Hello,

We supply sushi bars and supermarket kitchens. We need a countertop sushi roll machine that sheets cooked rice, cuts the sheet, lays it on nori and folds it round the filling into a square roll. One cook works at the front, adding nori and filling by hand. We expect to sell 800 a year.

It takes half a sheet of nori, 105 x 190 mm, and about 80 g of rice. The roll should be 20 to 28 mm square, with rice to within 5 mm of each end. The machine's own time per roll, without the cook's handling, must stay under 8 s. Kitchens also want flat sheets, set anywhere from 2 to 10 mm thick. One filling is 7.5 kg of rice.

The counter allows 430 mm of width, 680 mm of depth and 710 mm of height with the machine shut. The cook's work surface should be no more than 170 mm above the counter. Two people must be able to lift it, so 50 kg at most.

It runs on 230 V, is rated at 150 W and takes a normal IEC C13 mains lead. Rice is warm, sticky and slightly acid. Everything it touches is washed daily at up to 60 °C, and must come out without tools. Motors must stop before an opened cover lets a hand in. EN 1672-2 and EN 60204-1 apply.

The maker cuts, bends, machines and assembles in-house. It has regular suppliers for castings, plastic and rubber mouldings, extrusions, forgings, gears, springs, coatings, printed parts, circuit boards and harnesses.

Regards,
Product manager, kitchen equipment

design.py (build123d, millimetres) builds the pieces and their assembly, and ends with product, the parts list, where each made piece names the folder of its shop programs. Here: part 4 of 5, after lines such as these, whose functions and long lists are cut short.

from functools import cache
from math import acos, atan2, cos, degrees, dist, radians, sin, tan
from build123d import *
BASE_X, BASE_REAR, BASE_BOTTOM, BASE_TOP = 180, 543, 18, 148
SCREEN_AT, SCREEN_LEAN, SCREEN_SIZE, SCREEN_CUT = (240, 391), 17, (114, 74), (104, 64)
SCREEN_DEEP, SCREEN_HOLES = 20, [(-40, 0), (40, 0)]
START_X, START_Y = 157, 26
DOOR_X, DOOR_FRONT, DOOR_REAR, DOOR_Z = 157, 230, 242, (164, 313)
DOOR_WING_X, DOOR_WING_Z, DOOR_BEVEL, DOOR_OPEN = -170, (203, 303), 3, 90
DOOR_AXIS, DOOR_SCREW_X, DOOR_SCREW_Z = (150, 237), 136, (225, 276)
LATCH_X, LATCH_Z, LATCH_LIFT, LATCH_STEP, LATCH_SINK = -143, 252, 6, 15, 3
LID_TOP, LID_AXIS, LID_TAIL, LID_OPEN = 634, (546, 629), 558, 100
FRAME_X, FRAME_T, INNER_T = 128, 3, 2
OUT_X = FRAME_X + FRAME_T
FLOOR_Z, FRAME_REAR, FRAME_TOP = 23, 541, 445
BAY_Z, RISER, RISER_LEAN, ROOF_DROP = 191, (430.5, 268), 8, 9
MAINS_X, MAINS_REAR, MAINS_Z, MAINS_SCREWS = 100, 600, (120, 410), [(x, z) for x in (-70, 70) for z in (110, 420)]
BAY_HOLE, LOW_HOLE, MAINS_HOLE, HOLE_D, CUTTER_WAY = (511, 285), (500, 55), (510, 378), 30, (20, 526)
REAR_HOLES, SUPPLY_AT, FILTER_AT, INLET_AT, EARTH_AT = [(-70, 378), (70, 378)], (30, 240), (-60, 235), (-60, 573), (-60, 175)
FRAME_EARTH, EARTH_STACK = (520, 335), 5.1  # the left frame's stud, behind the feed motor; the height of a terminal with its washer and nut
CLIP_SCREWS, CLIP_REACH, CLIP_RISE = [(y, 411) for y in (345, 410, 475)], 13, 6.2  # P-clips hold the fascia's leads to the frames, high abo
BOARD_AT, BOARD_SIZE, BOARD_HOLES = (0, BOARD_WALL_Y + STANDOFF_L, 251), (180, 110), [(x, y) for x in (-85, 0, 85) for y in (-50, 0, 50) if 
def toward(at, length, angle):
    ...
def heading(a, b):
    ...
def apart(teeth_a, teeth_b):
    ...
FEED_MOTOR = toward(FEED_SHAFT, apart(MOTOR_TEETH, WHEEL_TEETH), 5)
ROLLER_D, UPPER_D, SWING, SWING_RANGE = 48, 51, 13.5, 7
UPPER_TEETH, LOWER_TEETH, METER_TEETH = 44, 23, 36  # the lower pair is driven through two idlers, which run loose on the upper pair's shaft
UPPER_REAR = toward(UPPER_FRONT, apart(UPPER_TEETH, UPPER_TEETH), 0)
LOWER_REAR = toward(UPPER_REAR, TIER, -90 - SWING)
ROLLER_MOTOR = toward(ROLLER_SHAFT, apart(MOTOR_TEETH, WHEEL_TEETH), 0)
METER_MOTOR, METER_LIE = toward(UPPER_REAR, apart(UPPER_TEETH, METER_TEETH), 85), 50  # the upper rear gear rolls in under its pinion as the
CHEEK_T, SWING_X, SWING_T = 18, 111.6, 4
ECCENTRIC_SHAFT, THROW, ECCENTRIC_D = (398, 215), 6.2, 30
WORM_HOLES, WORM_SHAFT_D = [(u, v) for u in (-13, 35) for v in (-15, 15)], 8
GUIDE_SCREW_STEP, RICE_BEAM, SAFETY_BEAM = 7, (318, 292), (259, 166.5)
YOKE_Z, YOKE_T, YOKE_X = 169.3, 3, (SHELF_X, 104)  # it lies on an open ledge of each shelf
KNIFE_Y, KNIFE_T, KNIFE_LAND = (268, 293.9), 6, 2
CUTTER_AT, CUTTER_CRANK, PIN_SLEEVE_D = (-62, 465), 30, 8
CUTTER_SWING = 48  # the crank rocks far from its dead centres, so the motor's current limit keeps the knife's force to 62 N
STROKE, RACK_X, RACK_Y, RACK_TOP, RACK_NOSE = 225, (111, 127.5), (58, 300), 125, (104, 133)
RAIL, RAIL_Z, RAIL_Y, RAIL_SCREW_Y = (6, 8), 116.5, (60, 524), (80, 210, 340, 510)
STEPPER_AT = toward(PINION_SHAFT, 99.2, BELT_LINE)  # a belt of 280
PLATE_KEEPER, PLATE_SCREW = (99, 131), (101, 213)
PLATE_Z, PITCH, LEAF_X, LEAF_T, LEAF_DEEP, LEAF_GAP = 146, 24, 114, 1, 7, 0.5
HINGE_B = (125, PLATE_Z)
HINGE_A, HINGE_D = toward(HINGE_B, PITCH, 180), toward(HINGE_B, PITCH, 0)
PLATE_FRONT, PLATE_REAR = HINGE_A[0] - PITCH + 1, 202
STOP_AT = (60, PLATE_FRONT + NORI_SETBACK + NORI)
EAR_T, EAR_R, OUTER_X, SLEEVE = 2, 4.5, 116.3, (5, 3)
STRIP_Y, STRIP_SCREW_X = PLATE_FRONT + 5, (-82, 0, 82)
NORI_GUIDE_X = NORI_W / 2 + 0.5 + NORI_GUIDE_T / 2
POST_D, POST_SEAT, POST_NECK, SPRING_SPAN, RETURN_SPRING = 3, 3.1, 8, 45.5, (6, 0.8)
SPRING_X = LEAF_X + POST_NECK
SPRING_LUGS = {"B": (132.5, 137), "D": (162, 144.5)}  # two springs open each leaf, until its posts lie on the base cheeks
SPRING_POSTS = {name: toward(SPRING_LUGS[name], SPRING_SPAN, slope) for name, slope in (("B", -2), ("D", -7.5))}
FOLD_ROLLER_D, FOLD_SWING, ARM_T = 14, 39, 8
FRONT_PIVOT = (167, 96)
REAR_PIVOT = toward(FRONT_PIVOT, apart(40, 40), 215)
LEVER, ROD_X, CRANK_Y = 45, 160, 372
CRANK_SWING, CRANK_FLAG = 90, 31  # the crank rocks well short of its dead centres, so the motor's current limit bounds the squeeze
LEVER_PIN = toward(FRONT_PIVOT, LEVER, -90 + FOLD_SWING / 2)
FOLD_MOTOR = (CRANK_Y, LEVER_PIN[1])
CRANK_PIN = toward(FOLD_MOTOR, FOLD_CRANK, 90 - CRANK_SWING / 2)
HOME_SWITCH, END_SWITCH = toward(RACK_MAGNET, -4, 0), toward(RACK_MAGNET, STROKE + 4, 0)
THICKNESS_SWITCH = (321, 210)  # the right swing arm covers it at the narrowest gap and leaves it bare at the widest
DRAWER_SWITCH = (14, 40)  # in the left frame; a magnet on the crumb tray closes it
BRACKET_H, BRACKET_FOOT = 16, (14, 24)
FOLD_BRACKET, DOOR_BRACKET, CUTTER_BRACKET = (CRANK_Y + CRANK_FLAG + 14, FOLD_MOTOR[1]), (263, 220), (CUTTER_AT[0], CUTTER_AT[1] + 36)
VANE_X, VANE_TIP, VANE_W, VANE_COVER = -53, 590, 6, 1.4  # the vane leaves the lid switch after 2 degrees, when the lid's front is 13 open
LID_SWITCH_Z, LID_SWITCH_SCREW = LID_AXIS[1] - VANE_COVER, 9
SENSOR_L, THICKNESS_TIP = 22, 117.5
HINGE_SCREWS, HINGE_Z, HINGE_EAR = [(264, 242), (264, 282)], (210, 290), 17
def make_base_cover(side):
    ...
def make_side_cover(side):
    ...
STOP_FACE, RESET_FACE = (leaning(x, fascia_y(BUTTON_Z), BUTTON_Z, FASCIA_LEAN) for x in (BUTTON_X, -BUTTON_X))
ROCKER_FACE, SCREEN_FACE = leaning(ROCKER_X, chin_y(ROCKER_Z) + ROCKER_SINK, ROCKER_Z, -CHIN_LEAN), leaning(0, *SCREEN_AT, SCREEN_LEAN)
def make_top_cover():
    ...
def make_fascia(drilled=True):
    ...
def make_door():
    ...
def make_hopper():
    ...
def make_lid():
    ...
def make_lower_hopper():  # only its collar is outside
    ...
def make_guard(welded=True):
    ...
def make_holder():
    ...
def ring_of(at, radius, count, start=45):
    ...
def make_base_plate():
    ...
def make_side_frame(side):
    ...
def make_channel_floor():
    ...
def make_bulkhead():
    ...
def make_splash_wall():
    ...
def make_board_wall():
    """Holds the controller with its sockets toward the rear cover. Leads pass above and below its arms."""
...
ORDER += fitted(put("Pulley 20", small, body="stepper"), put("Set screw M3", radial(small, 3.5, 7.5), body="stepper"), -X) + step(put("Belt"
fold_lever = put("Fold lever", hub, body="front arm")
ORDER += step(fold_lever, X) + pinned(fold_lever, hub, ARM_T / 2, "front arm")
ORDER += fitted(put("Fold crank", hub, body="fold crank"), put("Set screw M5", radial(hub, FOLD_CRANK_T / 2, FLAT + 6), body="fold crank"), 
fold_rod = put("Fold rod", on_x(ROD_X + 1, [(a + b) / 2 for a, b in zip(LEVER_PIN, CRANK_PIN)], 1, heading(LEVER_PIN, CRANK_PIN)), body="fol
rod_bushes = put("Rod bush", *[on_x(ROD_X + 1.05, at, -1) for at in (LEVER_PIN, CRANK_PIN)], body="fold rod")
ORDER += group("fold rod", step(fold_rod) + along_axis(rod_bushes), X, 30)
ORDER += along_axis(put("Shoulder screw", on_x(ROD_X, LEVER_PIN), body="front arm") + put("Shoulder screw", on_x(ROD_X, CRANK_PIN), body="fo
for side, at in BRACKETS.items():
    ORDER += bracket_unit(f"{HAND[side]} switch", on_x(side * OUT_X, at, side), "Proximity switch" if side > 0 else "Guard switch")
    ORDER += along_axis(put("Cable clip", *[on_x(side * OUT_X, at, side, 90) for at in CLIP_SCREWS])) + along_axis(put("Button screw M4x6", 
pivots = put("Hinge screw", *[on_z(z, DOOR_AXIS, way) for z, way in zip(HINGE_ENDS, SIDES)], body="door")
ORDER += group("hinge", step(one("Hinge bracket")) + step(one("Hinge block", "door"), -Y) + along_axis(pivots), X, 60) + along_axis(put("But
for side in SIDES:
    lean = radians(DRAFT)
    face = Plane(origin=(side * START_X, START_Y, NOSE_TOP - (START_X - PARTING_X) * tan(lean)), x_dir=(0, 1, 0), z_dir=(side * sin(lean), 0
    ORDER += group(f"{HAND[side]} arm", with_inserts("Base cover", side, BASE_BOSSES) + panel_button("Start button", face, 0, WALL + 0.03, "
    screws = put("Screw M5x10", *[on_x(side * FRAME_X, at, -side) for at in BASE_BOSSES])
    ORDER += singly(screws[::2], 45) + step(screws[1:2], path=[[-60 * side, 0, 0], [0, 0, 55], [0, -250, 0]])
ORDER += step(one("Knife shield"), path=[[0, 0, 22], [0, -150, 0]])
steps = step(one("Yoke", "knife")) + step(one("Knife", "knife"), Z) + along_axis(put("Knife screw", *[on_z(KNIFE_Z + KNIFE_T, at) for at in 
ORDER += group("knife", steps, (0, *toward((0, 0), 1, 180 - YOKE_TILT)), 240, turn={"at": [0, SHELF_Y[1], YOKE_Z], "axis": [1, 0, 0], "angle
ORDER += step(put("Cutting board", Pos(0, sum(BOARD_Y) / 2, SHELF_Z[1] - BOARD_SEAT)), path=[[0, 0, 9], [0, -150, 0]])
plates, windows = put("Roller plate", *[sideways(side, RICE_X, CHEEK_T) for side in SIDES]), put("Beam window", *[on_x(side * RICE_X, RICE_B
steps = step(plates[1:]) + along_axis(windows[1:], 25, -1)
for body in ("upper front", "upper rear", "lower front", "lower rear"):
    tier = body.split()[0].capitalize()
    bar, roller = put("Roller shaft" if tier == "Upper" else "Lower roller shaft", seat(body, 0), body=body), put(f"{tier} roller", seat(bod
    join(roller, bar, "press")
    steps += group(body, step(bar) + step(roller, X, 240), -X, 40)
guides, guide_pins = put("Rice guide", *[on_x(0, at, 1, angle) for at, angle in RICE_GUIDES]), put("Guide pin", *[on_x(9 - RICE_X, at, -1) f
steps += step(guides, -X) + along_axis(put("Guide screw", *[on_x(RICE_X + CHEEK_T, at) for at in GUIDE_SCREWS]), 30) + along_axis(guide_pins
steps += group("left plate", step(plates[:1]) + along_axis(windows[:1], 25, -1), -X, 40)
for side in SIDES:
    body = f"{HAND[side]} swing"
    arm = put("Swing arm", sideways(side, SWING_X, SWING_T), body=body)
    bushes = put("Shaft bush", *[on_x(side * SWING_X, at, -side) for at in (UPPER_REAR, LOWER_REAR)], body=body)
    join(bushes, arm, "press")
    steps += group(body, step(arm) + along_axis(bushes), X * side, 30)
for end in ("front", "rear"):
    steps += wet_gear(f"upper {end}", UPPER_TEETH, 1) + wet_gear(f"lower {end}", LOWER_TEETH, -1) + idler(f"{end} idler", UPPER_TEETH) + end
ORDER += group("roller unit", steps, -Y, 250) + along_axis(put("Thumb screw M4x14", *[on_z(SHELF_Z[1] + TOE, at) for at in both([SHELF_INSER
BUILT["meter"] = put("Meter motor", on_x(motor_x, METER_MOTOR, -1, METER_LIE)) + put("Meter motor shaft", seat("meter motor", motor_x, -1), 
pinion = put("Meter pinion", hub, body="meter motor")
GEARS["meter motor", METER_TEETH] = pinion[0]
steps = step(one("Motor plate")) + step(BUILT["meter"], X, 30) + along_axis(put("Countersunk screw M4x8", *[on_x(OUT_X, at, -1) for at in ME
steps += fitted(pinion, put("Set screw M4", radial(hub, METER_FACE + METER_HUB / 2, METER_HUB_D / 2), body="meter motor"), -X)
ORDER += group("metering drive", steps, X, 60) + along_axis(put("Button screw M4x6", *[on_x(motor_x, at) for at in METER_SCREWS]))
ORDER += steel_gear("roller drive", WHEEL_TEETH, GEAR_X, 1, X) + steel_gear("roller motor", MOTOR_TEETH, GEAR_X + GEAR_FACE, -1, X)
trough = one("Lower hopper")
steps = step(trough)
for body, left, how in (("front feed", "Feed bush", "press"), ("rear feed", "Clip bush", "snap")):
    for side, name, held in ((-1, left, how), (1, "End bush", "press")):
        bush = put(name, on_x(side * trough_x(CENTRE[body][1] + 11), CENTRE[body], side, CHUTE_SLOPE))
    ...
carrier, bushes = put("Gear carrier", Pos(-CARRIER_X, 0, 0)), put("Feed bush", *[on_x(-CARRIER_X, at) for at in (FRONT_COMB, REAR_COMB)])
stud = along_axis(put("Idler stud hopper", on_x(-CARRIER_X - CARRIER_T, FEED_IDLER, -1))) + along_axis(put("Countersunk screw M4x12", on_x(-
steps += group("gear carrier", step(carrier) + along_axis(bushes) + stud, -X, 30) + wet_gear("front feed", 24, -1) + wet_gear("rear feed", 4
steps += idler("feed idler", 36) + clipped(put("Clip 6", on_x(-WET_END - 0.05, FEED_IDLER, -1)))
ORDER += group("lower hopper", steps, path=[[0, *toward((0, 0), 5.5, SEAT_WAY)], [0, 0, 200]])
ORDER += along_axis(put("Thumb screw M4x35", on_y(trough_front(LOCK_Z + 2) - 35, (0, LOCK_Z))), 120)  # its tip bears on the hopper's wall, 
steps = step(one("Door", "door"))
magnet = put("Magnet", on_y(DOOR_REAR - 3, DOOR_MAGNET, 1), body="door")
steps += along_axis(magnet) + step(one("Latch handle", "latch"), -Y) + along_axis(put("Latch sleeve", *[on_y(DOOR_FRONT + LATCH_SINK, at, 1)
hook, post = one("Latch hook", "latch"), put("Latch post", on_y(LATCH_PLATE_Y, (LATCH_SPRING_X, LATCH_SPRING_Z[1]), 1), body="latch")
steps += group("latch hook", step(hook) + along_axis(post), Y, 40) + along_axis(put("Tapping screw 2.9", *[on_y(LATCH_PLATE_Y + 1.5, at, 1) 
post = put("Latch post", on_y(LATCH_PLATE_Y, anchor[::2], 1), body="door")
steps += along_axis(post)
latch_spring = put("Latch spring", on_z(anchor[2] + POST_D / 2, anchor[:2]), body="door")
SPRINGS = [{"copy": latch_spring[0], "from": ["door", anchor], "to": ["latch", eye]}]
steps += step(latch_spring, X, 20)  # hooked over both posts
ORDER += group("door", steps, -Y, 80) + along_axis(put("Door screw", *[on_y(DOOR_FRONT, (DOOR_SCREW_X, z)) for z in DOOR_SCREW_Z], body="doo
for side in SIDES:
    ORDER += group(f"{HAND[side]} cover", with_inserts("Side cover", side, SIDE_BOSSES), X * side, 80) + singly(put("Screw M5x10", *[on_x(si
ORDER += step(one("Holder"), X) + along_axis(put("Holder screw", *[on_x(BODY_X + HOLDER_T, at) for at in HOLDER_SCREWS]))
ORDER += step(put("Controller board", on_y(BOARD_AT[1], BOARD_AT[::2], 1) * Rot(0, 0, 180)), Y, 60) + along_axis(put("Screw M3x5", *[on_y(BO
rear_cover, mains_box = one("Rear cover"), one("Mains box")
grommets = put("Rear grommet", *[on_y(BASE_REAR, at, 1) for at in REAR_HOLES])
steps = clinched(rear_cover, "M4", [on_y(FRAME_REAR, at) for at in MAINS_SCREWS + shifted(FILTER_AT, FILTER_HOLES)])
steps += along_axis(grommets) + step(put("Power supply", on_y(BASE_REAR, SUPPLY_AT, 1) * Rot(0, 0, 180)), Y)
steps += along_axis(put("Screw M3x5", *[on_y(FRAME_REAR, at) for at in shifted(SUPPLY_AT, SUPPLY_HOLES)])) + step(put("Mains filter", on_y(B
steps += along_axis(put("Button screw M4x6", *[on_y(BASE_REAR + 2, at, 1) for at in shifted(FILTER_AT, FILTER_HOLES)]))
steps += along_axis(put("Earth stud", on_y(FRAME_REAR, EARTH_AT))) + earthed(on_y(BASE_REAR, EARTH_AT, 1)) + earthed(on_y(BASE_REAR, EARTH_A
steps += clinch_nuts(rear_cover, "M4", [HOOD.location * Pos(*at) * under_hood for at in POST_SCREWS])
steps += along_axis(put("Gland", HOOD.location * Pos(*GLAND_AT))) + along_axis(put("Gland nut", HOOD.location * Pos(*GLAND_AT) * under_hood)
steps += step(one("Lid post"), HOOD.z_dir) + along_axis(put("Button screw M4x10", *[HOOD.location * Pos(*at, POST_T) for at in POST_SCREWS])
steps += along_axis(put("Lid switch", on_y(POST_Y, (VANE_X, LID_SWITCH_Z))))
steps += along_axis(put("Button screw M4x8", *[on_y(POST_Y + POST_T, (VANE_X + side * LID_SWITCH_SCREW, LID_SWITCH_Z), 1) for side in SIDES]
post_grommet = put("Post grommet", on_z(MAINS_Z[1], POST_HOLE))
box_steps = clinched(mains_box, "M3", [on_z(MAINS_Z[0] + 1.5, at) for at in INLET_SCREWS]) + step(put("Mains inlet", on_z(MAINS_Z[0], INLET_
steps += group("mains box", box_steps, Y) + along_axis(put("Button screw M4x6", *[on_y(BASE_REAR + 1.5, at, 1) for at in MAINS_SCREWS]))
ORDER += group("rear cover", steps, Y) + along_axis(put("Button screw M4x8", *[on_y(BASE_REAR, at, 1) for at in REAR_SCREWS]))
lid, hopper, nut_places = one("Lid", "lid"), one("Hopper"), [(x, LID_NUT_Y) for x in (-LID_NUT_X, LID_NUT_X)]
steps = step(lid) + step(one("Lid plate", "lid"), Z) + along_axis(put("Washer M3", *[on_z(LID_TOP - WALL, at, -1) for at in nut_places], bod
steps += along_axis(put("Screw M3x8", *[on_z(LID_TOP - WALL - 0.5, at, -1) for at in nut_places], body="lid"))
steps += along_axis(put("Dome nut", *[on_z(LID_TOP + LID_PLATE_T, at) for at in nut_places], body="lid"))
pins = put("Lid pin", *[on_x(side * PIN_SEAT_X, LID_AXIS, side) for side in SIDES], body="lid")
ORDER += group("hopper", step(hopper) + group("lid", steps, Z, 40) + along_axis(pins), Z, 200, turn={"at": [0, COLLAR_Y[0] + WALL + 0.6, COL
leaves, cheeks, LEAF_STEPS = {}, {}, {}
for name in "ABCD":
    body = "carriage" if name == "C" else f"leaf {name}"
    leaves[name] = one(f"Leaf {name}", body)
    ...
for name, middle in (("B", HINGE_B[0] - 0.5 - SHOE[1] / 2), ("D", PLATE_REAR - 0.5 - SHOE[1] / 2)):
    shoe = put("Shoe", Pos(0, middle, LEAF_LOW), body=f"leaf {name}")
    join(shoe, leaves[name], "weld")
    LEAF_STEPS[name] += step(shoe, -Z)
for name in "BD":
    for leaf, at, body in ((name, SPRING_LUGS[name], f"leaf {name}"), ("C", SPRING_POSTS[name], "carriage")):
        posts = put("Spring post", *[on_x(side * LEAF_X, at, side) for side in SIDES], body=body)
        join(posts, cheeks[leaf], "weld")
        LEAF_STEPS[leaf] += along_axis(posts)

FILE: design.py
LEAF_STEPS["A"] += step(put("Front strip", Pos(0, PLATE_FRONT, PLATE_Z), body="leaf A"), Z) + along_axis(put("Strip screw", *[on_z(PLATE_Z - LEAF_T, (x, STRIP_Y), -1) for x in STRIP_SCREW_X], body="leaf A"))
LEAF_STEPS["C"] += step(put("Nori guide", *[Pos(side * NORI_GUIDE_X, BASE_MIDDLE, PLATE_Z) for side in SIDES], body="carriage"), Z)
LEAF_STEPS["C"] += along_axis(put("Nori guide screw", *[on_z(PLATE_Z - LEAF_T, at, -1) for at in both(GUIDE_PEGS)], body="carriage"), 25)
LEAF_STEPS["D"] += step(put("Nori stop", *[Pos(x, y, PLATE_Z) for x, y in both([STOP_AT])], body="leaf D"), Z) + along_axis(put("Screw M3x5", *[on_z(PLATE_Z + 1.5, at) for at in both([STOP_SCREW])], body="leaf D"))
LEAF_STEPS["D"] += along_axis(put("Nut M3", *[on_z(PLATE_Z - LEAF_T, at, -1) for at in both([STOP_SCREW])], body="leaf D"))
steps = LEAF_STEPS["C"] + group("leaf B", LEAF_STEPS["B"], -Y) + group("leaf D", LEAF_STEPS["D"], Z) + group("leaf A", LEAF_STEPS["A"], -Y)
for side in SIDES:
    for name, at in (("B", HINGE_A), ("B", HINGE_B), ("D", HINGE_D)):
        steps += along_axis(put("Hinge sleeve", on_x(side * (LEAF_X + EAR_T), at, side), body=f"leaf {name}"))
        steps += along_axis(put("Screw M3x5", on_x(side * (LEAF_X + EAR_T + SLEEVE[1]), at, side), body=f"leaf {name}"))
    for name, way in (("B", -Z), ("D", Z)):
        x, lug, post = side * SPRING_X, SPRING_LUGS[name], SPRING_POSTS[name]
        slope = heading(lug, post)
        spring = put("Return spring", Plane(origin=(x, *toward(lug, POST_D / 2, slope)), x_dir=X, z_dir=(0, *toward((0, 0), 1, slope))).location, body="carriage")
        SPRINGS.append({"copy": spring[0], "from": [f"leaf {name}", [x, *lug]], "to": ["carriage", [x, *post]]})
        steps += step(spring, way, 20)  # hooked over both posts
ORDER += group("forming plate", steps, path=[[0, 4, 0], [0, 0, 20], [0, -40, 0], [0, 0, 60]])
ORDER += step(put("Thumb screw M4x8", *[on_z(FOOT_Z + EAR_T, at) for at in both([PLATE_SCREW])], body="carriage"), path=[[0, 0, 45], [0, -250, 0]])
tray, guard = one("Crumb tray"), one("Guard")
join(tray, ["Base plate-1"], "rests")
join(guard, tray, "weld")  # spot welds
magnet = put("Magnet", on_x(2.5 - FRAME_X, DRAWER_SWITCH))
join(magnet, tray, "glue")
ORDER += group("drawer", step(tray) + step(guard, -Y, 70) + along_axis(magnet), -Y, 340)


# ======== Harness
# Mains, 100 to 240 V, 2 A: fused inlet, filter, two-pole rocker with insulated receptacles, supply. Inlet and supply are earthed at the rear
#   cover's stud, and a looped lead bonds that to the frame's, so that the frame stays earthed with the cover off.
# +24V, 1 A, behind fuse F2: sensors, screen and relay coils. +5V, 1 A, from U2: controller U1 and encoders.
# VMOT, 24 V, 6.3 A, behind fuse F1 and relays K1 and K2 in series: the eight bridges, limited to 2.4 A (feed), 1.9 A (rollers, cutter),
#   1.4 A (fold, worm, stepper) and 1.1 A (metering). Feed, metering, rollers and carriage run together, and take 6.2 A at the most.
# The safety beam, the stop button and the door's, the drawer's and the lid's switch lie in series with both relays' coils; U1 only reads them.
#   K1 charges VMOT through a resistor before K2 closes, and U1 starts no cycle unless each contact has been seen open.
# Each load has one lead to the socket of its name; the JST plugs and the ties along the way are left undrawn
#   feed motor U3, roller motor U4, fold motor U5, cutter motor U6, worm motor U7, meter motor U10, each with its encoder to U1; stepper U8 and U9
#   carriage home and end, thickness, fold and cutter switches, rice receiver (all NPN), start and reset buttons: pull inputs of U1 low
#   safety receiver (PNP): +24V to the head of the coils' chain while it sees its lamp
#   both beam lamps: +24V; screen, with its beeper: +24V and the serial port of U1
# Each kind of lead has a plug of its own series and size. The board's u runs to the machine's left.
ROW, EDGE_U, END_V = 8.5, 71, 45.5
SIDE_SOCKETS = {
    -1: {"drawer": "PH2", "reset": "XH2", "rice lamp": "PH3", "door": "PH2", "safety lamp": "PH3", "left start": "XH2", "worm motor": "XH6", "stepper": "XH4"},
    1: {"rice beam": "XH3", "safety beam": "PH5", "right start": "XH2", "thickness": "XH3", "carriage home": "XH3", "carriage end": "XH3", "fold": "XH3", "stop": "XH5", "screen": "PH6", "fold motor": "XH6"},
}
SOCKETS = {name: (-side * EDGE_U, ROW * (len(row) - 1 - k) - 42.5, plug) for side, row in SIDE_SOCKETS.items() for k, (name, plug) in enumerate(row.items())}
SOCKETS |= {"supply": (-70, END_V, "VH2"), "lid": (-55, END_V, "PH4"), "feed motor": (-35, END_V, "XH6"), "meter motor": (-15, END_V, "XH6"),
            "cutter motor": (45, -END_V, "XH6"), "roller motor": (-45, -END_V, "XH6"), "cutter": (-CUTTER_WAY[0], -END_V, "XH3")}
PLUG_Y, LOOM_Y, WIRE, THIN, THICK, FLEX = BOARD_AT[1] + 11, FRAME_REAR - 5.5, 1.5, 3, 4, 5
CABLES = []


def lead(d, *corners, finish="grey rubber"):
    """A cable that runs straight between its corners and rounds each at a little over three diameters."""
    points = [Vector(corner) for corner in corners]
    ways = [(b - a).normalized() for a, b in zip(points, points[1:])]
    through = [(points[0], ways[0])]
    for corner, before, after in zip(points[1:], ways, ways[1:]):
        back = 3.2 * d * tan(radians(before.get_angle(after)) / 2)
        through += [(corner - before * back, before), (corner + after * back, after)]
    through.append((points[-1], ways[-1]))
    CABLES.append({"d": d, "finish": finish, "through": [["frame", [round(v, 2) for v in at], [round(v, 3) for v in way]] for at, way in through]})


def pair(d, *corners):
    """The two single wires of a button or a reed switch, side by side."""
    for shift, colour in ((0.8, "blue"), (-0.8, "white")):
        lead(d, *[[v + shift for v in corner] for corner in corners], finish=f"{colour} rubber")


def plugged(name, y=LOOM_Y):
    u, v, _ = SOCKETS[name]
    return (-u, y, BOARD_AT[2] + v), (-u, PLUG_Y, BOARD_AT[2] + v)


def column(k):
    return BAY_HOLE[0] + 4.6 * (k - 1.5)


def bay_lead(name, side, d, lane, k, row, *corners):
    """From a side bay, by corners given for the right side, up or down its lane, through the grommet and to the board."""
    y, z = column(k), BAY_HOLE[1] + 6 * row
    way = [*corners, (lane, y, corners[-1][2]), (lane, y, z), (FRAME_X - 16, y, z)]
    (pair if d == WIRE else lead)(d, *[(side * x, *rest) for x, *rest in way], *plugged(name))


TAIL_X, MOTOR_END = FRAME_X + SENSOR_L, FRAME_X - 157.5
for side, start, safety, rice in ((-1, "left start", "safety lamp", "rice lamp"), (1, "right start", "safety beam", "rice beam")):
    bay_lead(start, side, WIRE, 157, 1, 0, (START_X, START_Y + 10.5, 68), (START_X, 70, 68), (START_X, 70, 139))
    bay_lead(safety, side, THIN, 161, 0, 0, (TAIL_X, *SAFETY_BEAM), (161, *SAFETY_BEAM), (161, SAFETY_BEAM[0], 188), (161, 300, 188), (161, 330, 182))
    bay_lead(rice, side, THIN, 165, 1, 1, (TAIL_X, *RICE_BEAM), (165, *RICE_BEAM), (165, RICE_BEAM[0], 205 if side > 0 else 250))  # below the wheels, so that slack falls away from them
bay_lead("carriage home", 1, THIN, 157, 2, 0, (TAIL_X, *HOME_SWITCH), (168, *HOME_SWITCH), (168, 480, HOME_SWITCH[1]))
bay_lead("carriage end", 1, THIN, 157, 3, 0, (TAIL_X, *END_SWITCH), (162, *END_SWITCH), (162, 485, 119))
bay_lead("thickness", 1, THIN, 151, 1, -1, (THICKNESS_TIP + SENSOR_L, *THICKNESS_SWITCH), (151, *THICKNESS_SWITCH), (151, 371, 194))
bay_lead("fold", 1, THIN, 152, 2, -1, (OUT_X + BRACKET_H, FOLD_BRACKET[0] + 9.5, FOLD_BRACKET[1]), (147, 448, FOLD_BRACKET[1]), (147, 448, 108))
bay_lead("fold motor", 1, THICK, 147, 0, -1, (MOTOR_END, FOLD_MOTOR[0] + 22, FOLD_MOTOR[1]), (MOTOR_END, column(0), FOLD_MOTOR[1]))
stop, display, reset = STOP_FACE.from_local_coords((10.5, 0, -36)), SCREEN_FACE.from_local_coords((SCREEN_CUT[0] / 2 - 0.3, -22, -12)), RESET_FACE.from_local_coords((-7.5, 0, -22))
CLIPPED_X, CLIPPED_Z, CLIPPED_END = OUT_X + CLIP_RISE, CLIP_SCREWS[0][1] + CLIP_REACH, CLIP_SCREWS[-1][0] + 10
for name, d, k, z, start, rise in (("stop", THIN, 3, CLIPPED_Z + 2, stop, [(268, CLIPPED_Z + 2)]), ("screen", THICK, 2, CLIPPED_Z - 2, display, [(275, display.Z), (292, CLIPPED_Z - 2)])):
    bay_lead(name, 1, d, 147, k, 1, tuple(start), (CLIPPED_X, start.Y, start.Z), *[(CLIPPED_X, *at) for at in rise], (CLIPPED_X, CLIPPED_END, z), (147, CLIPPED_END + 10, z))
bay_lead("reset", -1, WIRE, 168.5, 3, 1, (-reset.X, reset.Y, reset.Z), (150, reset.Y, reset.Z), (150, 295, reset.Z), (168.5, 295, 256))
meter_x, (meter_end, meter_bend), way_in = OUT_X + FRAME_T + 16.5, (toward(METER_MOTOR, reach, METER_LIE) for reach in (100, 108)), (column(0), BAY_HOLE[1] + 6)
lead(THICK, (meter_x, *meter_end), (meter_x, *meter_bend), (meter_x, way_in[0], meter_bend[1]), (meter_x, *way_in), (FRAME_X - 18, *way_in), (FRAME_X - 32, way_in[0], 325),
     (-SOCKETS["meter motor"][0], LOOM_Y - 9, 325), *plugged("meter motor", LOOM_Y - 9))
bay_lead("door", -1, WIRE, 144, 1, -1, (OUT_X + BRACKET_H, DOOR_BRACKET[0] + 9.5, DOOR_BRACKET[1]), (147, 330, DOOR_BRACKET[1]), (144, 330, 188))
bay_lead("drawer", -1, WIRE, 157, 2, 0, (TAIL_X, *DRAWER_SWITCH), (157, *DRAWER_SWITCH), (157, DRAWER_SWITCH[0], 52), (157, 78, 52), (157, 78, 134))  # over the cover's boss, then over the fold gears
bay_lead("worm motor", -1, THICK, OUT_X + 16.5, 2, -1, (OUT_X + 16.5, ECCENTRIC_SHAFT[0] + 100, ECCENTRIC_SHAFT[1]))
bay_lead("stepper", -1, THICK, 153, 0, -1, (80, STEPPER_AT[0] + 28.2, STEPPER_AT[1]), (80, column(0), STEPPER_AT[1]))
lead(THICK, (4 - MOTOR_END, FEED_MOTOR[0], 340), (56, FEED_MOTOR[0], 340), (56, LOOM_Y - 2, 340), *plugged("feed motor", LOOM_Y - 2))
round_x, under_z, over_z = BOARD_SIZE[0] / 2 + 14, 204, 287  # the ways past the board wall's arms
lead(THICK, (MOTOR_END, ROLLER_MOTOR[0], ROLLER_MOTOR[1] - 22), (MOTOR_END, ROLLER_MOTOR[0], under_z), (round_x, ROLLER_MOTOR[0], under_z), (round_x, LOOM_Y - 6, under_z), *plugged("roller motor", LOOM_Y - 6))
lead(THICK, (CUTTER_AT[0] - 13.9, CUTTER_AT[1], over_z), (-round_x, CUTTER_AT[1], over_z), (-round_x, LOOM_Y - 6, over_z), *plugged("cutter motor", LOOM_Y - 6))
switch_z = BAY_Z - BRACKET_H
lead(THIN, (CUTTER_AT[0], CUTTER_BRACKET[1] + 9.5, switch_z), (CUTTER_AT[0], CUTTER_WAY[1], switch_z), (*CUTTER_WAY, switch_z), *plugged("cutter", CUTTER_WAY[1]))
(mains_x, mains_z), (low_x, low_z) = REAR_HOLES
HANK_Y, HANK_Z, MOUTH_Y = MAINS_REAR - 4.5, (250, 345), BASE_REAR + 22  # the five leads through the rear cover hang in loops, so that it can be stood 200 away
lead(THIN, (VANE_X + 13, OVER_GLAND.Y, LID_SWITCH_Z), (OVER_GLAND.X, OVER_GLAND.Y, LID_SWITCH_Z), OVER_GLAND, UNDER_GLAND, (*POST_HOLE, HANK_Z[0]), (25, POST_HOLE[1], HANK_Z[0]), (25, POST_HOLE[1], low_z),
     (low_x - 5, MOUTH_Y, low_z), (low_x - 5, LOOM_Y - 8, low_z), *plugged("lid", LOOM_Y - 8))


def hank(start, aside, z):
    """From a terminal up, down the back of the mains box, and up again to z."""
    (x, y, _), (low, high) = start, HANK_Z
    return start, (x, y, high), (x, HANK_Y, high), (x, HANK_Y, low), (x + aside, HANK_Y, low), (x + aside, HANK_Y, z)


def terminal(k, height=0):
    """The supply's terminals, counted from its middle one, and places above them."""
    return SUPPLY_AT[0] + 9.5 * k, BASE_REAR + 20, SUPPLY_AT[1] + 72 + height


lead(FLEX, *hank(terminal(2.5), 33, low_z), (low_x + 4, MOUTH_Y, low_z), (low_x + 4, LOOM_Y - 6, low_z), *plugged("supply", LOOM_Y - 6), finish="red rubber")
for k, start in ((-1, (mains_x - 3, BASE_REAR + 20, FILTER_AT[1] + 30)), (1, terminal(-2.5))):  # to the rocker, and back
    rocker_end, y, z = ROCKER_FACE.from_local_coords((4 * k, 0, -15)), MAINS_HOLE[0] + 3 * k, mains_z + 3 * k
    clipped_run = [(-CLIPPED_X, along, CLIPPED_Z + k * FLEX / 2) for along in (y, 272 - 4 * k)]
    lead(FLEX, *hank(start, -33 * k, z), (mains_x + 3 * k, MOUTH_Y, z), (mains_x + 3 * k, y, z), (-154, y, z), *clipped_run, rocker_end - ROCKER_FACE.z_dir * 24, rocker_end, finish="black rubber")
lead(FLEX, (INLET_AT[0] - 8, INLET_AT[1] - 8, MAINS_Z[0] + 25), (INLET_AT[0] - 8, INLET_AT[1] - 8, FILTER_AT[1] - 30), finish="black rubber")
earth_y = BASE_REAR + 1.3
lead(2.5, (INLET_AT[0] + 3, INLET_AT[1] - 12, MAINS_Z[0] + 25), (INLET_AT[0] + 3, INLET_AT[1] - 12, 152), (EARTH_AT[0], earth_y, 161), (EARTH_AT[0], earth_y, EARTH_AT[1] - 4.4), finish="#7cb342 rubber")
lead(2.5, (EARTH_AT[0] + 4.4, earth_y, EARTH_AT[1]), (-29, earth_y, EARTH_AT[1]), (-29, BASE_REAR + 9, 334), terminal(-1, 22), terminal(-1), finish="#7cb342 rubber")
bond_x, bond_y, bond_z, (stud_y, stud_z) = 9 - MAINS_X, earth_y + EARTH_STACK, mains_z + 6, FRAME_EARTH
lead(2.5, (EARTH_AT[0] - 4.4, bond_y, EARTH_AT[1]), (bond_x, bond_y, EARTH_AT[1]), (bond_x, bond_y, HANK_Z[1]), (bond_x, 570, HANK_Z[1]), (bond_x, 570, 230), (bond_x, 590, 230), (bond_x, 590, bond_z),
     (mains_x - 6, MOUTH_Y - 8, bond_z), (mains_x - 6, stud_y + 4, bond_z), (1.3 - FRAME_X, stud_y, stud_z + 22), (1.3 - FRAME_X, stud_y, stud_z + 4.4), finish="#7cb342 rubber")


# ======== What is made of what, and what is bought
STEEL, BAR, HARD, ACETAL = "stainless steel 304", "stainless steel 303", "stainless steel 420", "acetal (POM)"


def made(material, finish):
    return {"material": material, "finish": finish}


def unit(name, material, finish, grams, **more):
    return {"bought": name, "material": material, "finish": finish, "grams": grams, **more}


def thread(male, d, pitch, start, end):
    return {"male": male, "d": d, "pitch": pitch, "from": start, "to": end}


def tapped(d, pitch, places, depth):
    return [thread(False, d, pitch, (*at, 0), (*at, depth)) for at in places]


PIECES = {
    "Base cover left": made("ABS", "#dcd7c3 plastic"),
    "Side cover left": made("ABS", "#dcd7c3 plastic"),
    "Side frame left": made(STEEL, "stainless steel"),
    "Rack left": made(ACETAL, "white plastic"),
    "Base cheek left": made(STEEL, "#2a1f1b paint"),
    "Base cover right": made("ABS", "#dcd7c3 plastic"),
    "Side cover right": made("ABS", "#dcd7c3 plastic"),
    "Side frame right": made(STEEL, "stainless steel"),
    "Rack right": made(ACETAL, "white plastic"),
    "Base cheek right": made(STEEL, "#2a1f1b paint"),
    "Top cover": made("ABS", "#dcd7c3 plastic"),
    "Fascia": made("ABS", "#dcd7c3 plastic"),
    "Door": made("ABS", "#dcd7c3 plastic"),
    "Hopper": made("PP", "#dedad2 plastic"),
    "Lid": made("PP", "#f6f5f4 plastic"),
    "Lower hopper": made("PP", "#e2dcbc plastic"),
    "Guard": made(STEEL, "brushed stainless steel"),
    "Holder": made(STEEL, "brushed stainless steel"),
    "Base plate": made(STEEL, "stainless steel"),
    "Channel floor": made(STEEL, "stainless steel"),
    "Bulkhead": made(STEEL, "stainless steel"),
    "Splash wall": made(STEEL, "stainless steel"),
    "Board wall": made(STEEL, "stainless steel"),
    "Rear cover": made(STEEL, "stainless steel"),
    "Mains box": made(STEEL, "stainless steel"),
    "Lid post": made(STEEL, "stainless steel"),
    "Lid plate": made(STEEL, "stainless steel"),
    "Screen strap": made(STEEL, "stainless steel"),
    "Crumb tray": made(STEEL, "stainless steel"),
    "Tray runner": made(ACETAL, "white plastic"),
    "Sensor bracket": made(STEEL, "stainless steel"),
    "Hinge bracket": made(STEEL, "stainless steel"),
    "Latch hook": made(STEEL, "stainless steel"),
    "Rail": made(STEEL, "stainless steel"),
    "Swing arm": made(STEEL, "stainless steel"),
    "Gear carrier": made(STEEL, "stainless steel"),
    "Motor plate": made(STEEL, "stainless steel"),
    "Yoke": made(STEEL, "stainless steel"),
    "Cutter crank": made(STEEL, "stainless steel"),
    "Crossbar": made(STEEL, "stainless steel"),
    "Nori stop": made(STEEL, "stainless steel"),
    "Fold lever": made(STEEL, "stainless steel"),
    "Fold crank": made(STEEL, "stainless steel"),
    "Fold rod": made(STEEL, "stainless steel"),
    "Hinge block": made("aluminium 6061-T6", "aluminium"),
    "Housing": made("aluminium 6061-T6", "aluminium"),
    "Latch handle": made(ACETAL, "#e8e4d2 plastic"),
    "Roller drive shaft": made(BAR, "stainless steel"),
    "Feed drive shaft": made(BAR, "stainless steel"),
    "Pinion shaft": made(BAR, "stainless steel"),
    "Front arm shaft": made(BAR, "stainless steel"),
    "Rear arm shaft": made(BAR, "stainless steel"),
    "Eccentric shaft": made(BAR, "stainless steel"),
    "Roller shaft": made(BAR, "stainless steel"),
    "Lower roller shaft": made(BAR, "stainless steel"),
    "Feed shaft": made(BAR, "stainless steel"),
    "Tie rod": made(BAR, "stainless steel"),
    "Collar": made(BAR, "stainless steel"),
    "Seat pin": made(BAR, "stainless steel"),
    "Lid pin": made(BAR, "stainless steel"),
    "Spring post": made(STEEL, "#2a1f1b paint"),
    "Latch post": made(STEEL, "stainless steel"),
    "Steel gear 20": made(HARD, "stainless steel"),
    "Steel gear 30": made(HARD, "stainless steel"),
    "Steel gear 28": made("steel C45", "blackened steel"),
    "Steel gear 40": made("steel C45", "blackened steel"),
    "Steel gear 52": made("steel C45", "blackened steel"),
    "Keyed gear 23": made(HARD, "stainless steel"),
    "Keyed gear 24": made(HARD, "stainless steel"),
    "Keyed gear 44": made(HARD, "stainless steel"),
    "Idler gear 44": made(HARD, "stainless steel"),
    "Idler gear 36": made(HARD, "stainless steel"),
    "Meter pinion": made(HARD, "stainless steel"),
    "Idler stud hopper": made(BAR, "stainless steel"),
    "Plate keeper": made(BAR, "stainless steel"),
    "Unit keeper": made(STEEL, "stainless steel"),
    "Feed star": made(ACETAL, "white plastic"),
    "Roller plate": made(ACETAL, "white plastic"),
    "Rice guide": made(ACETAL, "white plastic"),
    "Eccentric": made(ACETAL, "white plastic"),
    "Shelf left": made(ACETAL, "white plastic"),
    "Shelf right": made(ACETAL, "white plastic"),
    "Knife": made(ACETAL, "white plastic"),
    "Knife shield": made(ACETAL, "white plastic"),
    "Beam window": made("copolyester", "clear"),
    "Upper roller": made("HDPE", "white plastic"),
    "Lower roller": made("HDPE", "white plastic"),
    "Cutting board": made(STEEL, "stainless steel"),
    "Leaf A": made(STEEL, "#2a1f1b paint"),
    "Leaf B": made(STEEL, "#2a1f1b paint"),
    "Leaf C": made(STEEL, "#2a1f1b paint"),
    "Leaf D": made(STEEL, "#2a1f1b paint"),
    "Cheek A": made(STEEL, "#2a1f1b paint"),
    "Cheek B": made(STEEL, "#2a1f1b paint"),
    "Cheek D": made(STEEL, "#2a1f1b paint"),
    "Shoe": made(STEEL, "#2a1f1b paint"),
    "Sector cheek": made(STEEL, "#2a1f1b paint"),
    "Front strip": made(ACETAL, "#b4d6f0 plastic"),
    "Nori guide": made(ACETAL, "#9fd3ec plastic"),
    "Return spring": made(STEEL, "stainless steel"),
    "Latch spring": made(STEEL, "stainless steel"),
    "Controller board": made("FR4", "#1f6b3a plastic"),
    "Front fold arm": made(STEEL, "stainless steel"),
    "Front fold roller": made(ACETAL, "#6fb9cf plastic"),
    "Front roller pin": made(BAR, "stainless steel"),
    "Rear fold arm": made(STEEL, "stainless steel"),
    "Rear fold roller": made(ACETAL, "#6fb9cf plastic"),
    "Rear roller pin": made(BAR, "stainless steel"),

    "Screw M3x5": {"bought": "ISO7380 M3x5", "material": STEEL, "finish": "stainless steel"},
    "Screw M3x6": {"bought": "ISO7380 M3x6", "material": STEEL, "finish": "stainless steel"},
    "Screw M3x8": {"bought": "ISO7380 M3x8", "material": STEEL, "finish": "stainless steel"},
    "Housing screw": {"bought": "ISO4762 M3x8", "material": STEEL, "finish": "stainless steel"},
    "Screw M5x16": {"bought": "ISO4762 M5x16", "material": STEEL, "finish": "stainless steel"},
    "Screw M4x8": {"bought": "ISO4762 M4x8", "material": STEEL, "finish": "stainless steel"},
    "Screw M5x8": {"bought": "ISO4762 M5x8", "material": STEEL, "finish": "stainless steel"},
    "Screw M5x10": {"bought": "ISO4762 M5x10", "material": STEEL, "finish": "stainless steel"},
    "Button screw M4x6": {"bought": "ISO7380 M4x6", "material": STEEL, "finish": "stainless steel"},
    "Button screw M4x8": {"bought": "ISO7380 M4x8", "material": STEEL, "finish": "stainless steel"},
    "Button screw M4x10": {"bought": "ISO7380 M4x10", "material": STEEL, "finish": "stainless steel"},
    "Earth stud": {"bought": "ISO7380 M4x16", "material": STEEL, "finish": "stainless steel"},
    "Door screw": {"bought": "ISO7045 M4x10", "material": STEEL, "finish": "stainless steel"},
    "Strip screw": {"bought": "ISO7045 M2x5", "material": STEEL, "finish": "stainless steel"},
    "Countersunk screw M4x8": {"bought": "ISO10642 M4x8", "material": STEEL, "finish": "stainless steel"},
    "Countersunk screw M4x12": {"bought": "ISO10642 M4x12", "material": STEEL, "finish": "stainless steel"},
    "Set screw M3": {"bought": "ISO4026 M3x4", "material": STEEL, "finish": "stainless steel"},
    "Set screw M4": {"bought": "ISO4026 M4x6", "material": STEEL, "finish": "stainless steel"},
    "Set screw M4x8": {"bought": "ISO4026 M4x8", "material": STEEL, "finish": "stainless steel"},
    "Set screw M5": {"bought": "ISO4026 M5x6", "material": STEEL, "finish": "stainless steel"},
    "Cover screw": {"bought": "TAPPING 4.8x19", "material": STEEL, "finish": "stainless steel"},
    "Shelf screw": {"bought": "TAPPING 4.8x13", "material": STEEL, "finish": "stainless steel"},
    "Guide screw": {"bought": "TAPPING 3.5x25", "material": STEEL, "finish": "stainless steel"},
    "Tapping screw 2.9": {"bought": "TAPPING 2.9x9.5", "material": STEEL, "finish": "stainless steel"},
    "Nori guide screw": {"bought": "TAPPING 2.9x6.5", "material": STEEL, "finish": "stainless steel"},
    "Holder screw": {"bought": "TAPPING 4.2x13", "material": STEEL, "finish": "stainless steel"},
    "Sensor nut": {"bought": "ISO4035 M8x1", "material": STEEL, "finish": "stainless steel"},
    "Foot nut": {"bought": "ISO4032 M8", "material": STEEL, "finish": "stainless steel"},
    "Earth nut": {"bought": "ISO4032 M4", "material": STEEL, "finish": "stainless steel"},
    "Dome nut": {"bought": "DIN1587 M3", "material": STEEL, "finish": "stainless steel"},
    "Clip 5": {"bought": "DIN6799 5", "material": STEEL, "finish": "stainless steel"},
    "Clip 6": {"bought": "DIN6799 6", "material": STEEL, "finish": "stainless steel"},
    "Clip 9": {"bought": "DIN6799 9", "material": STEEL, "finish": "stainless steel"},
    "Guide pin": {"bought": "ISO2338 4x16", "material": STEEL, "finish": "stainless steel"},
    "Crank pin": {"bought": "ISO2338 6x16", "material": STEEL, "finish": "stainless steel"},
    "Insert": {"bought": "INSERT M5x8"},
    "Standoff": {"bought": "STANDOFF M3x8", "material": HARD, "finish": "stainless steel"},  # what clinches into 304 sheet is hardened
    "Clinch nut M4": {"bought": "CLINCH M4", "material": HARD, "finish": "stainless steel"},
    "Clinch nut M5": {"bought": "CLINCH M5", "material": HARD, "finish": "stainless steel"},
    "Washer M3": {"bought": "ISO7089 M3", "material": STEEL, "finish": "stainless steel"},
    "Spring washer": unit("spring lock washer M4, DIN 127 B, 4.1 x 7.6 x 0.9", "zinc steel", "zinc steel", 0.2),
    "Clinch nut M3": {"bought": "CLINCH M3", "material": HARD, "finish": "stainless steel"},
    "Washer M5": {"bought": "ISO7089 M5", "material": STEEL, "finish": "stainless steel"},
    "Lock nut M5": {"bought": "ISO7040 M5", "material": STEEL, "finish": "stainless steel"},
    "Nut M3": {"bought": "ISO4032 M3", "material": STEEL, "finish": "stainless steel"},
    "Shelf insert": {"bought": "INSERT M4x6", "material": STEEL, "finish": "stainless steel"},
    "Magnet": {"bought": "MAGNET 6x3"},
    "Bearing outer": {"bought": "BEARING 6001"},
    "Bearing inner": {"bought": "BEARING 6001"},
    "Gear motor": unit("planetary gear motor 56 mm, 24 V, 60 rpm, 5 N m, 2.2 A, with encoder", "steel and zinc", "grey zinc steel", 1700, threads=tapped(5, 0.8, ring_of((0, 0), 22, 4), -10)),
    "Gear motor shaft": unit("planetary gear motor 56 mm, 24 V, 60 rpm, 5 N m, 2.2 A, with encoder", "steel C45", "steel", 35),
    "Cutter motor": unit("planetary gear motor 36 mm, 24 V, 200 rpm, 0.9 N m, 1 A, with encoder", "steel and zinc", "grey zinc steel", 370, threads=tapped(3, 0.5, ring_of((0, 0), 14, 4), -7)),
    "Cutter motor shaft": unit("planetary gear motor 36 mm, 24 V, 200 rpm, 0.9 N m, 1 A, with encoder", "steel C45", "steel", 11),
    "Worm motor": unit("worm gear motor 24 V 10 rpm, 3.5 N m, 0.6 A, 58 x 40, with encoder", "zinc alloy", "zinc alloy", 390, threads=tapped(4, 0.7, WORM_HOLES, -6)),
    "Worm motor shaft": unit("worm gear motor 24 V 10 rpm, 3.5 N m, 0.6 A, 58 x 40, with encoder", "steel C45", "steel", 9),
    "Meter motor": unit("worm gear motor 24 V 30 rpm, 1.8 N m, 0.6 A, 58 x 40, with encoder", "zinc alloy", "zinc alloy", 390, threads=tapped(4, 0.7, WORM_HOLES, -6)),
    "Meter motor shaft": unit("worm gear motor 24 V 30 rpm, 1.8 N m, 0.6 A, 58 x 40, with encoder", "steel C45", "steel", 9),
    "Stepper": unit("stepper motor NEMA 23, 56 x 56, 1.2 N m, 2 A", "laminated steel", "black paint", 690),
    "Stepper shaft": unit("stepper motor NEMA 23, 56 x 56, 1.2 N m, 2 A", "stainless steel 303", "steel", 10),
    "Pulley 20": unit("timing pulley GT2, 20 teeth, bore 8", "aluminium 6061", "aluminium", 4, threads=[thread(False, 3, 0.5, (4, 0, 3.5), (8, 0, 3.5))]),
    "Pulley 60": unit("timing pulley GT2, 60 teeth, bore 8", "aluminium 6061", "aluminium", 32, threads=[thread(False, 4, 0.7, (4, 0, 3.5), (10, 0, 3.5))]),
    "Belt": unit("timing belt GT2, 6 wide, endless, 280 long", "rubber CR", "black rubber", 3),
    "Shaft seal": unit("shaft seal 12 x 22 x 7", "rubber NBR", "black rubber", 4),
    "Shaft bush": unit("flanged plain bush 12 x 14 x 5, food grade", "acetal (POM)", "#e9e4d0 plastic", 0.5),
    "Feed bush": unit("flanged plain bush 14 x 16 x 5, food grade", "acetal (POM)", "#e9e4d0 plastic", 0.6),
    "Clip bush": unit("slit double-flanged clip bush 14 x 16, for a 3 mm wall, food grade", "acetal (POM)", "#e9e4d0 plastic", 0.6, flexible=True),
    "End bush": unit("flanged plain bush 10 x 12 x 5, food grade", "acetal (POM)", "#e9e4d0 plastic", 0.4),
    "Idler bush": unit("plain bush 8 x 10 x 8, food grade", "acetal (POM)", "#e9e4d0 plastic", 0.3),
    "Pin sleeve": unit("plain bush 6 x 8 x 4, sintered bronze", "sintered bronze", "bronze", 0.6),
    "Hinge sleeve": unit("spacer sleeve 5 x 3.1 x 3", "stainless steel 303", "stainless steel", 0.3),
    "Rod bush": unit("flanged plain bush 8 x 10 x 7.5", "acetal (POM)", "#e9e4d0 plastic", 0.4),
    "Spring pin 3x20": unit("spring pin 3 x 20, ISO 8752", "stainless spring steel 301", "stainless steel", 0.7),
    "Shoulder screw": unit("shoulder screw 8 x 8, M6, ISO 7379", "alloy steel 42CrMo4", "blackened steel", 11, threads=[thread(True, 6, 1, (0, 0, 0), (0, 0, -8))]),
    "Hinge screw": unit("shoulder screw 4 x 6, M3, stainless", "stainless steel 303", "stainless steel", 1.7, threads=[thread(True, 3, 0.5, (0, 0, 0), (0, 0, -7))]),
    "Thumb screw M4x8": unit("knurled thumb screw M4 x 8", "stainless steel 303", "stainless steel", 3.8, threads=[thread(True, 4, 0.7, (0, 0, 0), (0, 0, -8))]),
    "Knife screw": unit("knurled thumb screw M4 x 10", "stainless steel 303", "stainless steel", 4, threads=[thread(True, 4, 0.7, (0, 0, 0), (0, 0, -10))]),
    "Thumb screw M4x14": unit("knurled thumb screw M4 x 14", "stainless steel 303", "stainless steel", 4.4, threads=[thread(True, 4, 0.7, (0, 0, 0), (0, 0, -14))]),
    "Thumb screw M4x35": unit("knurled thumb screw M4 x 35", "stainless steel 303", "stainless steel", 6.5, threads=[thread(True, 4, 0.7, (0, 0, 0), (0, 0, -35))]),
    "End screw": unit("flat knurled thumb screw M4 x 10", "stainless steel 303", "stainless steel", 5.5, threads=[thread(True, 4, 0.7, (0, 0, 0), (0, 0, -10))]),
    "Latch sleeve": unit("spacer sleeve 6 x 3.2 x 2.4", "PA6", "white plastic", 0.1),
    "Earth terminal": unit("ring terminal M4", "copper", "tin", 0.5),
    "Foot": unit("rubber foot 30 x 20 with stud M8 x 20", "rubber NBR", "black rubber", 28, threads=[thread(True, 8, 1.25, (0, 0, 0), (0, 0, 20))]),
    "Buffer": unit("rubber buffer 10 x 10 with bonded steel nut M4", "rubber NBR", "black rubber", 2, threads=[thread(False, 4, 0.7, (0, 0, 0), (0, 0, -5.8))]),
    "Frame grommet": unit("rubber grommet 30 x 24, 3 mm panel", "rubber EPDM", "black rubber", 3),
    "Rear grommet": unit("rubber grommet 30 x 24, 2 mm panel", "rubber EPDM", "black rubber", 3),
    "Lead grommet": unit("rubber grommet 12 x 8, 2 mm panel", "rubber EPDM", "black rubber", 0.6),
    "Post grommet": unit("rubber grommet 5 x 3, 1.5 mm panel", "rubber EPDM", "black rubber", 0.2),
    "Gland": unit("sealing gland PG7 for a 3 mm lead, nylon, IP68", "PA6", "light grey plastic", 4.2, threads=[thread(True, 12.5, 1.27, (0, 0, 0), (0, 0, -7))]),
    "Gland nut": unit("locknut PG7, nylon", "PA6", "light grey plastic", 0.9, threads=[thread(False, 12.5, 1.27, (0, 0, 0), (0, 0, 5))]),
    "Cable clip": unit("nylon P-clip 10 mm, 10 wide, M4, black", "PA6", "black plastic", 0.85, flexible=True),
    "Proximity switch": unit("inductive proximity switch M8 x 1, 4 mm range, 24 V, NPN, IP67", "stainless steel 303", "stainless steel", 12, threads=[thread(True, 8, 1, (0, 0, 0), (0, 0, SENSOR_L))]),
    "Hall switch": unit("magnetic proximity switch M8 x 1, flush, 24 V, NPN, IP67", "stainless steel 303", "stainless steel", 12, threads=[thread(True, 8, 1, (0, 0, 0), (0, 0, SENSOR_L))]),
    "Lid switch": unit("inductive slot sensor, 10 mm slot, 24 V, PNP, 200 mA, IP67", "PBT-GF30", "black plastic", 12, threads=tapped(4, 0.7, [(-LID_SWITCH_SCREW, 0), (LID_SWITCH_SCREW, 0)], 6)),
    "Guard switch": unit("magnetic reed safety switch M8 x 1, 1 NO, 24 V 0.5 A, IP67", "stainless steel 303", "stainless steel", 12, threads=[thread(True, 8, 1, (0, 0, 0), (0, 0, SENSOR_L))]),
    "Beam lamp": unit("through-beam light sender M8 x 1, 24 V, 15 mA, IP67", "stainless steel 303", "stainless steel", 12, threads=[thread(True, 8, 1, (0, 0, 0), (0, 0, SENSOR_L))]),
    "Safety receiver": unit("through-beam light receiver M8 x 1, 24 V, PNP, on while lit, 100 mA, IP67", "stainless steel 303", "stainless steel", 12, threads=[thread(True, 8, 1, (0, 0, 0), (0, 0, SENSOR_L))]),
    "Rice receiver": unit("through-beam light receiver M8 x 1, 24 V, NPN open collector, on while lit, IP67", "stainless steel 303", "stainless steel", 12, threads=[thread(True, 8, 1, (0, 0, 0), (0, 0, SENSOR_L))]),
    "Stop button": unit("emergency stop button 22 mm, 40 mm head, twist release, 2 NC, 24 V 6 A", "PA6", "black plastic", 45, threads=[thread(True, 22, 1.5, (0, 0, 0), (0, 0, -16))]),
    "Stop button cap": unit("emergency stop button 22 mm, 40 mm head, twist release, 2 NC, 24 V 6 A", "PA6", "#d2202c plastic", 12),
    "Stop legend": unit("emergency stop legend disc 60 mm", "PC", "#f2b81c plastic", 3),
    "Start button": unit("mushroom push button 22 mm, 30 mm cap, 1 NO, 24 V", "PA6", "black plastic", 30, threads=[thread(True, 22, 1.5, (0, 0, 0), (0, 0, -14))]),
    "Start button cap": unit("mushroom push button 22 mm, 30 mm cap, 1 NO, 24 V", "PA6", "#66666a plastic", 6),
    "Reset button": unit("push button 16 mm, blue, 1 NO, 24 V", "PA6", "black plastic", 8, threads=[thread(True, 16, 1, (0, 0, 0), (0, 0, -12))]),
    "Reset button cap": unit("push button 16 mm, blue, 1 NO, 24 V", "PC", "#1f9ad8 plastic", 1),
    "Button nut 22": unit("fixing ring M22 x 1.5", "PA6", "black plastic", 2, threads=[thread(False, 22, 1.5, (0, 0, 0), (0, 0, 5))]),
    "Button nut 16": unit("fixing ring M16 x 1", "PA6", "black plastic", 1, threads=[thread(False, 16, 1, (0, 0, 0), (0, 0, 4))]),
    "Screen": unit("touch screen 4.3 inch, 24 V 3 W, serial", "ABS", "#f2f1f4 plastic", 220, threads=[thread(False, 3, 0.5, (*at, -SCREEN_DEEP), (*at, 6 - SCREEN_DEEP)) for at in SCREEN_HOLES]),
    "Screen glass": unit("touch screen 4.3 inch, 24 V 3 W, serial", "glass", "#565b6b plastic", 10),
    "Power switch": unit("lit rocker switch, 2-pole, 250 V 6 A, snap-in", "PA6 V0", "black plastic", 9),
    "Power switch rocker": unit("lit rocker switch, 2-pole, 250 V 6 A, snap-in", "PC", "#c8383c plastic", 2),
    "Power supply": unit("enclosed power supply 100 to 240 V, 24 V 150 W, 6.5 A", "aluminium", "aluminium", 480, threads=tapped(3, 0.5, SUPPLY_HOLES, 3.6)),
    "Mains filter": unit("mains filter 250 V 3 A", "steel", "tin", 130),
    "Mains inlet": unit("IEC 60320 C14 inlet, 250 V 10 A, with fuse T 3.15 A", "PA6 V0", "black plastic", 18),
}
for name, piece in PIECES.items():
    if "bought" not in piece:
        piece["folder"] = name.lower().replace(" ", "_")


# ======== Axes
def hinge(name, at, on="frame", moves=None, sense=1, **more):
    return {"name": name, "type": "hinge", "on": on, "moves": moves or name, "at": [0, *at], "axis": [sense, 0, 0], **more}


JOINT_NAMES = {"upper rear": "metering", "lower front": "rollers", "front feed": "feed"}
JOINTS = [
    *[hinge(JOINT_NAMES.get(body, body), at, moves=body) for body, at in CENTRE.items() if body not in ("lower rear", "eccentric", "front arm", "rear arm", "fold crank")],
    hinge("right swing", UPPER_REAR, range=[-SWING_RANGE - 0.5, SWING_RANGE + 0.5]),
    hinge("left swing", UPPER_REAR, "rear idler"),  # counted from the idler beside it, round which it rolls the lower rear gear
    hinge("lower rear", LOWER_REAR, "left swing"),
    hinge("thickness", ECCENTRIC_SHAFT, moves="eccentric", range=[-65, 80]),  # a gap of 12 down to 1
    hinge("fold", FOLD_MOTOR, moves="fold crank", range=[0, CRANK_SWING]),
    hinge("front arm", FRONT_PIVOT, range=[-FOLD_SWING - 0.5, 0.5]),
    hinge("rear arm", REAR_PIVOT, range=[-0.5, FOLD_SWING + 0.5]),
    *[hinge(f"{which} roller", tip, f"{which} arm") for which, (_, _, tip) in ARMS.items()],
    hinge("fold rod", CRANK_PIN, "fold crank"),
    hinge("stepper", STEPPER_AT),
    {"name": "cutter", "type": "hinge", "on": "frame", "moves": "cutter crank", "at": [*CUTTER_AT, CRANK_Z[0]], "axis": [0, 0, 1], "range": [0, CUTTER_SWING]},
    {"name": "knife", "type": "slide", "on": "frame", "moves": "knife", "at": [0, KNIFE_Y[1], YOKE_Z], "axis": [0, 1, 0], "range": [0, KNIFE_STROKE]},
    {"name": "carriage", "type": "slide", "on": "frame", "moves": "carriage", "at": [0, BASE_MIDDLE, RAIL_Z], "axis": [0, 1, 0], "range": [0, STROKE]},
    hinge("leaf B", HINGE_B, "carriage", sense=-1, range=[0, 91]),
    hinge("leaf A", HINGE_A, "leaf B", sense=-1, range=[0, 92]),
    hinge("leaf D", HINGE_D, "carriage", range=[0, 92]),
    {"name": "door", "type": "hinge", "on": "frame", "moves": "door", "at": [*DOOR_AXIS, HINGE_Z[0]], "axis": [0, 0, 1], "range": [0, DOOR_OPEN], "after": {"latch": LATCH_LIFT}},
    {"name": "latch", "type": "slide", "on": "door", "moves": "latch", "at": [LATCH_X, DOOR_FRONT, LATCH_Z], "axis": [0, 0, 1], "range": [0, LATCH_LIFT]},
    hinge("lid", LID_AXIS, sense=-1, range=[0, LID_OPEN]),
]
COUPLES = [
    *[{"follows": follower, "drive": JOINT_NAMES.get(driver, driver), "ratio": -driver_count / count, "between": [GEARS[follower, count], GEARS[driver, driver_count]]}
      for follower, count, driver, driver_count in MESHES if follower != "lower rear"],
    {"follows": "lower rear", "drive": "left swing", "ratio": UPPER_TEETH / LOWER_TEETH, "between": [GEARS["lower rear", LOWER_TEETH], GEARS["rear idler", UPPER_TEETH]]},
    {"follows": "leaf A", "drive": "leaf B", "ratio": 1, "between": ["Sector cheek-1", "Base cheek left-1"]},
    {"follows": "pinion", "drive": "carriage", "ratio": -degrees(1 / apart(20, 0)), "between": [GEARS["pinion", 20], "Rack right-1"]},
    {"follows": "stepper", "drive": "pinion", "between": ["Pulley 20-1", "Pulley 60-1"], "belt": "Belt-1"},
]
LOOPS = [
    *[{"between": [f"{HAND[side]} swing", "eccentric"], "type": "slot", "at": [side * SWING_X, *toward(ECCENTRIC_SHAFT, THROW, TURN["eccentric"])], "axis": [1, 0, 0], "along": [0, 1, 0]} for side in SIDES],
    {"between": ["lower rear", "right swing"], "at": [SWING_X + SWING_T / 2, *LOWER_REAR], "axis": [1, 0, 0]},
    {"between": ["knife", "cutter crank"], "type": "slot", "at": [*CUTTER_PIN, YOKE_Z + YOKE_T / 2], "axis": [0, 0, 1], "along": [1, 0, 0]},
    {"between": ["fold rod", "front arm"], "at": [ROD_X + 4, *LEVER_PIN], "axis": [1, 0, 0]},
]


def copies(name, piece):
    return [place * piece for place in PLACES[name]]


if __name__ == "__main__":
    assembly = Compound(children=[
        *copies("Base cover left", make_base_cover(-1)),  # Base cover left
        *copies("Side cover left", make_side_cover(-1)),  # Side cover left
        *copies("Side frame left", make_side_frame(-1)),  # Side frame left
        *copies("Rack left", make_rack(-1)),  # Rack left
        *copies("Base cheek left", make_base_cheek(-1)),  # Base cheek left
        *copies("Base cover right", make_base_cover(1)),  # Base cover right
        *copies("Side cover right", make_side_cover(1)),  # Side cover right
        *copies("Side frame right", make_side_frame(1)),  # Side frame right
        *copies("Rack right", make_rack(1)),  # Rack right
        *copies("Base cheek right", make_base_cheek(1)),  # Base cheek right
        *copies("Top cover", make_top_cover()),  # Top cover
        *copies("Fascia", make_fascia()),  # Fascia
        *copies("Door", make_door()),  # Door
        *copies("Hopper", make_hopper()),  # Hopper
        *copies("Lid", make_lid()),  # Lid
        *copies("Lower hopper", make_lower_hopper()),  # Lower hopper
        *copies("Guard", make_guard()),  # Guard
        *copies("Holder", make_holder()),  # Holder
        *copies("Base plate", make_base_plate()),  # Base plate

        *copies("Channel floor", make_channel_floor()),  # Channel floor
        *copies("Bulkhead", make_bulkhead()),  # Bulkhead
        *copies("Splash wall", make_splash_wall()),  # Splash wall
        *copies("Board wall", make_board_wall()),  # Board wall
        *copies("Rear cover", make_rear_cover()),  # Rear cover
        *copies("Mains box", make_mains_box()),  # Mains box
        *copies("Lid post", make_lid_post()),  # Lid post
        *copies("Lid plate", make_lid_plate()),  # Lid plate
        *copies("Screen strap", make_screen_strap()),  # Screen strap
        *copies("Crumb tray", make_crumb_tray()),  # Crumb tray
        *copies("Tray runner", make_tray_runner()),  # Tray runner
        *copies("Sensor bracket", make_sensor_bracket()),  # Sensor bracket
        *copies("Hinge bracket", make_hinge_bracket()),  # Hinge bracket
        *copies("Latch hook", make_latch_hook()),  # Latch hook
        *copies("Rail", make_rail()),  # Rail
        *copies("Swing arm", make_swing_arm()),  # Swing arm
        *copies("Gear carrier", make_gear_carrier()),  # Gear carrier
        *copies("Motor plate", make_motor_plate()),  # Motor plate
        *copies("Yoke", make_yoke()),  # Yoke
        *copies("Cutter crank", make_cutter_crank()),  # Cutter crank
        *copies("Crossbar", make_crossbar()),  # Crossbar
        *copies("Nori stop", make_nori_stop()),  # Nori stop
        *copies("Fold lever", make_fold_lever()),  # Fold lever
        *copies("Fold crank", make_fold_crank()),  # Fold crank
        *copies("Fold rod", make_fold_rod()),  # Fold rod
        *copies("Hinge block", make_hinge_block()),  # Hinge block
        *copies("Housing", make_housing()),  # Housing
        *copies("Latch handle", make_latch_handle()),  # Latch handle
        *copies("Roller drive shaft", make_shaft("roller drive")),  # Roller drive shaft
        *copies("Feed drive shaft", make_shaft("feed drive")),  # Feed drive shaft
        *copies("Pinion shaft", make_shaft("pinion")),  # Pinion shaft
        *copies("Front arm shaft", make_shaft("front arm")),  # Front arm shaft
        *copies("Rear arm shaft", make_shaft("rear arm")),  # Rear arm shaft
        *copies("Eccentric shaft", make_shaft("eccentric")),  # Eccentric shaft
        *copies("Roller shaft", make_shaft("roller")),  # Roller shaft
        *copies("Lower roller shaft", make_shaft("lower roller")),  # Lower roller shaft
        *copies("Feed shaft", make_shaft("feed")),  # Feed shaft
        *copies("Tie rod", make_tie_rod()),  # Tie rod
        *copies("Collar", make_collar()),  # Collar
        *copies("Seat pin", make_seat_pin()),  # Seat pin
        *copies("Lid pin", make_lid_pin()),  # Lid pin
        *copies("Spring post", make_spring_post()),  # Spring post
        *copies("Latch post", make_spring_post()),  # Latch post
        *copies("Steel gear 20", make_steel_gear(20)),  # Steel gear 20
        *copies("Steel gear 30", make_steel_gear(30)),  # Steel gear 30
        *copies("Steel gear 28", make_steel_gear(28)),  # Steel gear 28
        *copies("Steel gear 40", make_steel_gear(40)),  # Steel gear 40
        *copies("Steel gear 52", make_steel_gear(52)),  # Steel gear 52
        *copies("Keyed gear 23", make_keyed_gear(LOWER_TEETH)),  # Keyed gear 23
        *copies("Keyed gear 24", make_keyed_gear(24)),  # Keyed gear 24
        *copies("Keyed gear 44", make_keyed_gear(44)),  # Keyed gear 44
        *copies("Idler gear 44", make_idler_gear(UPPER_TEETH)),  # Idler gear 44
        *copies("Idler gear 36", make_idler_gear(36)),  # Idler gear 36
        *copies("Meter pinion", make_meter_pinion()),  # Meter pinion
        *copies("Idler stud hopper", make_idler_stud()),  # Idler stud hopper
        *copies("Plate keeper", make_plate_keeper()),  # Plate keeper
        *copies("Unit keeper", make_unit_keeper()),  # Unit keeper
        *copies("Feed star", make_feed_star()),  # Feed star
        *copies("Roller plate", make_roller_plate()),  # Roller plate
        *copies("Rice guide", make_rice_guide()),  # Rice guide
        *copies("Eccentric", make_eccentric()),  # Eccentric
        *copies("Shelf left", make_shelf(-1)),  # Shelf left
        *copies("Shelf right", make_shelf(1)),  # Shelf right
        *copies("Knife", make_knife()),  # Knife
        *copies("Knife shield", make_knife_shield()),  # Knife shield
        *copies("Beam window", make_beam_window()),  # Beam window
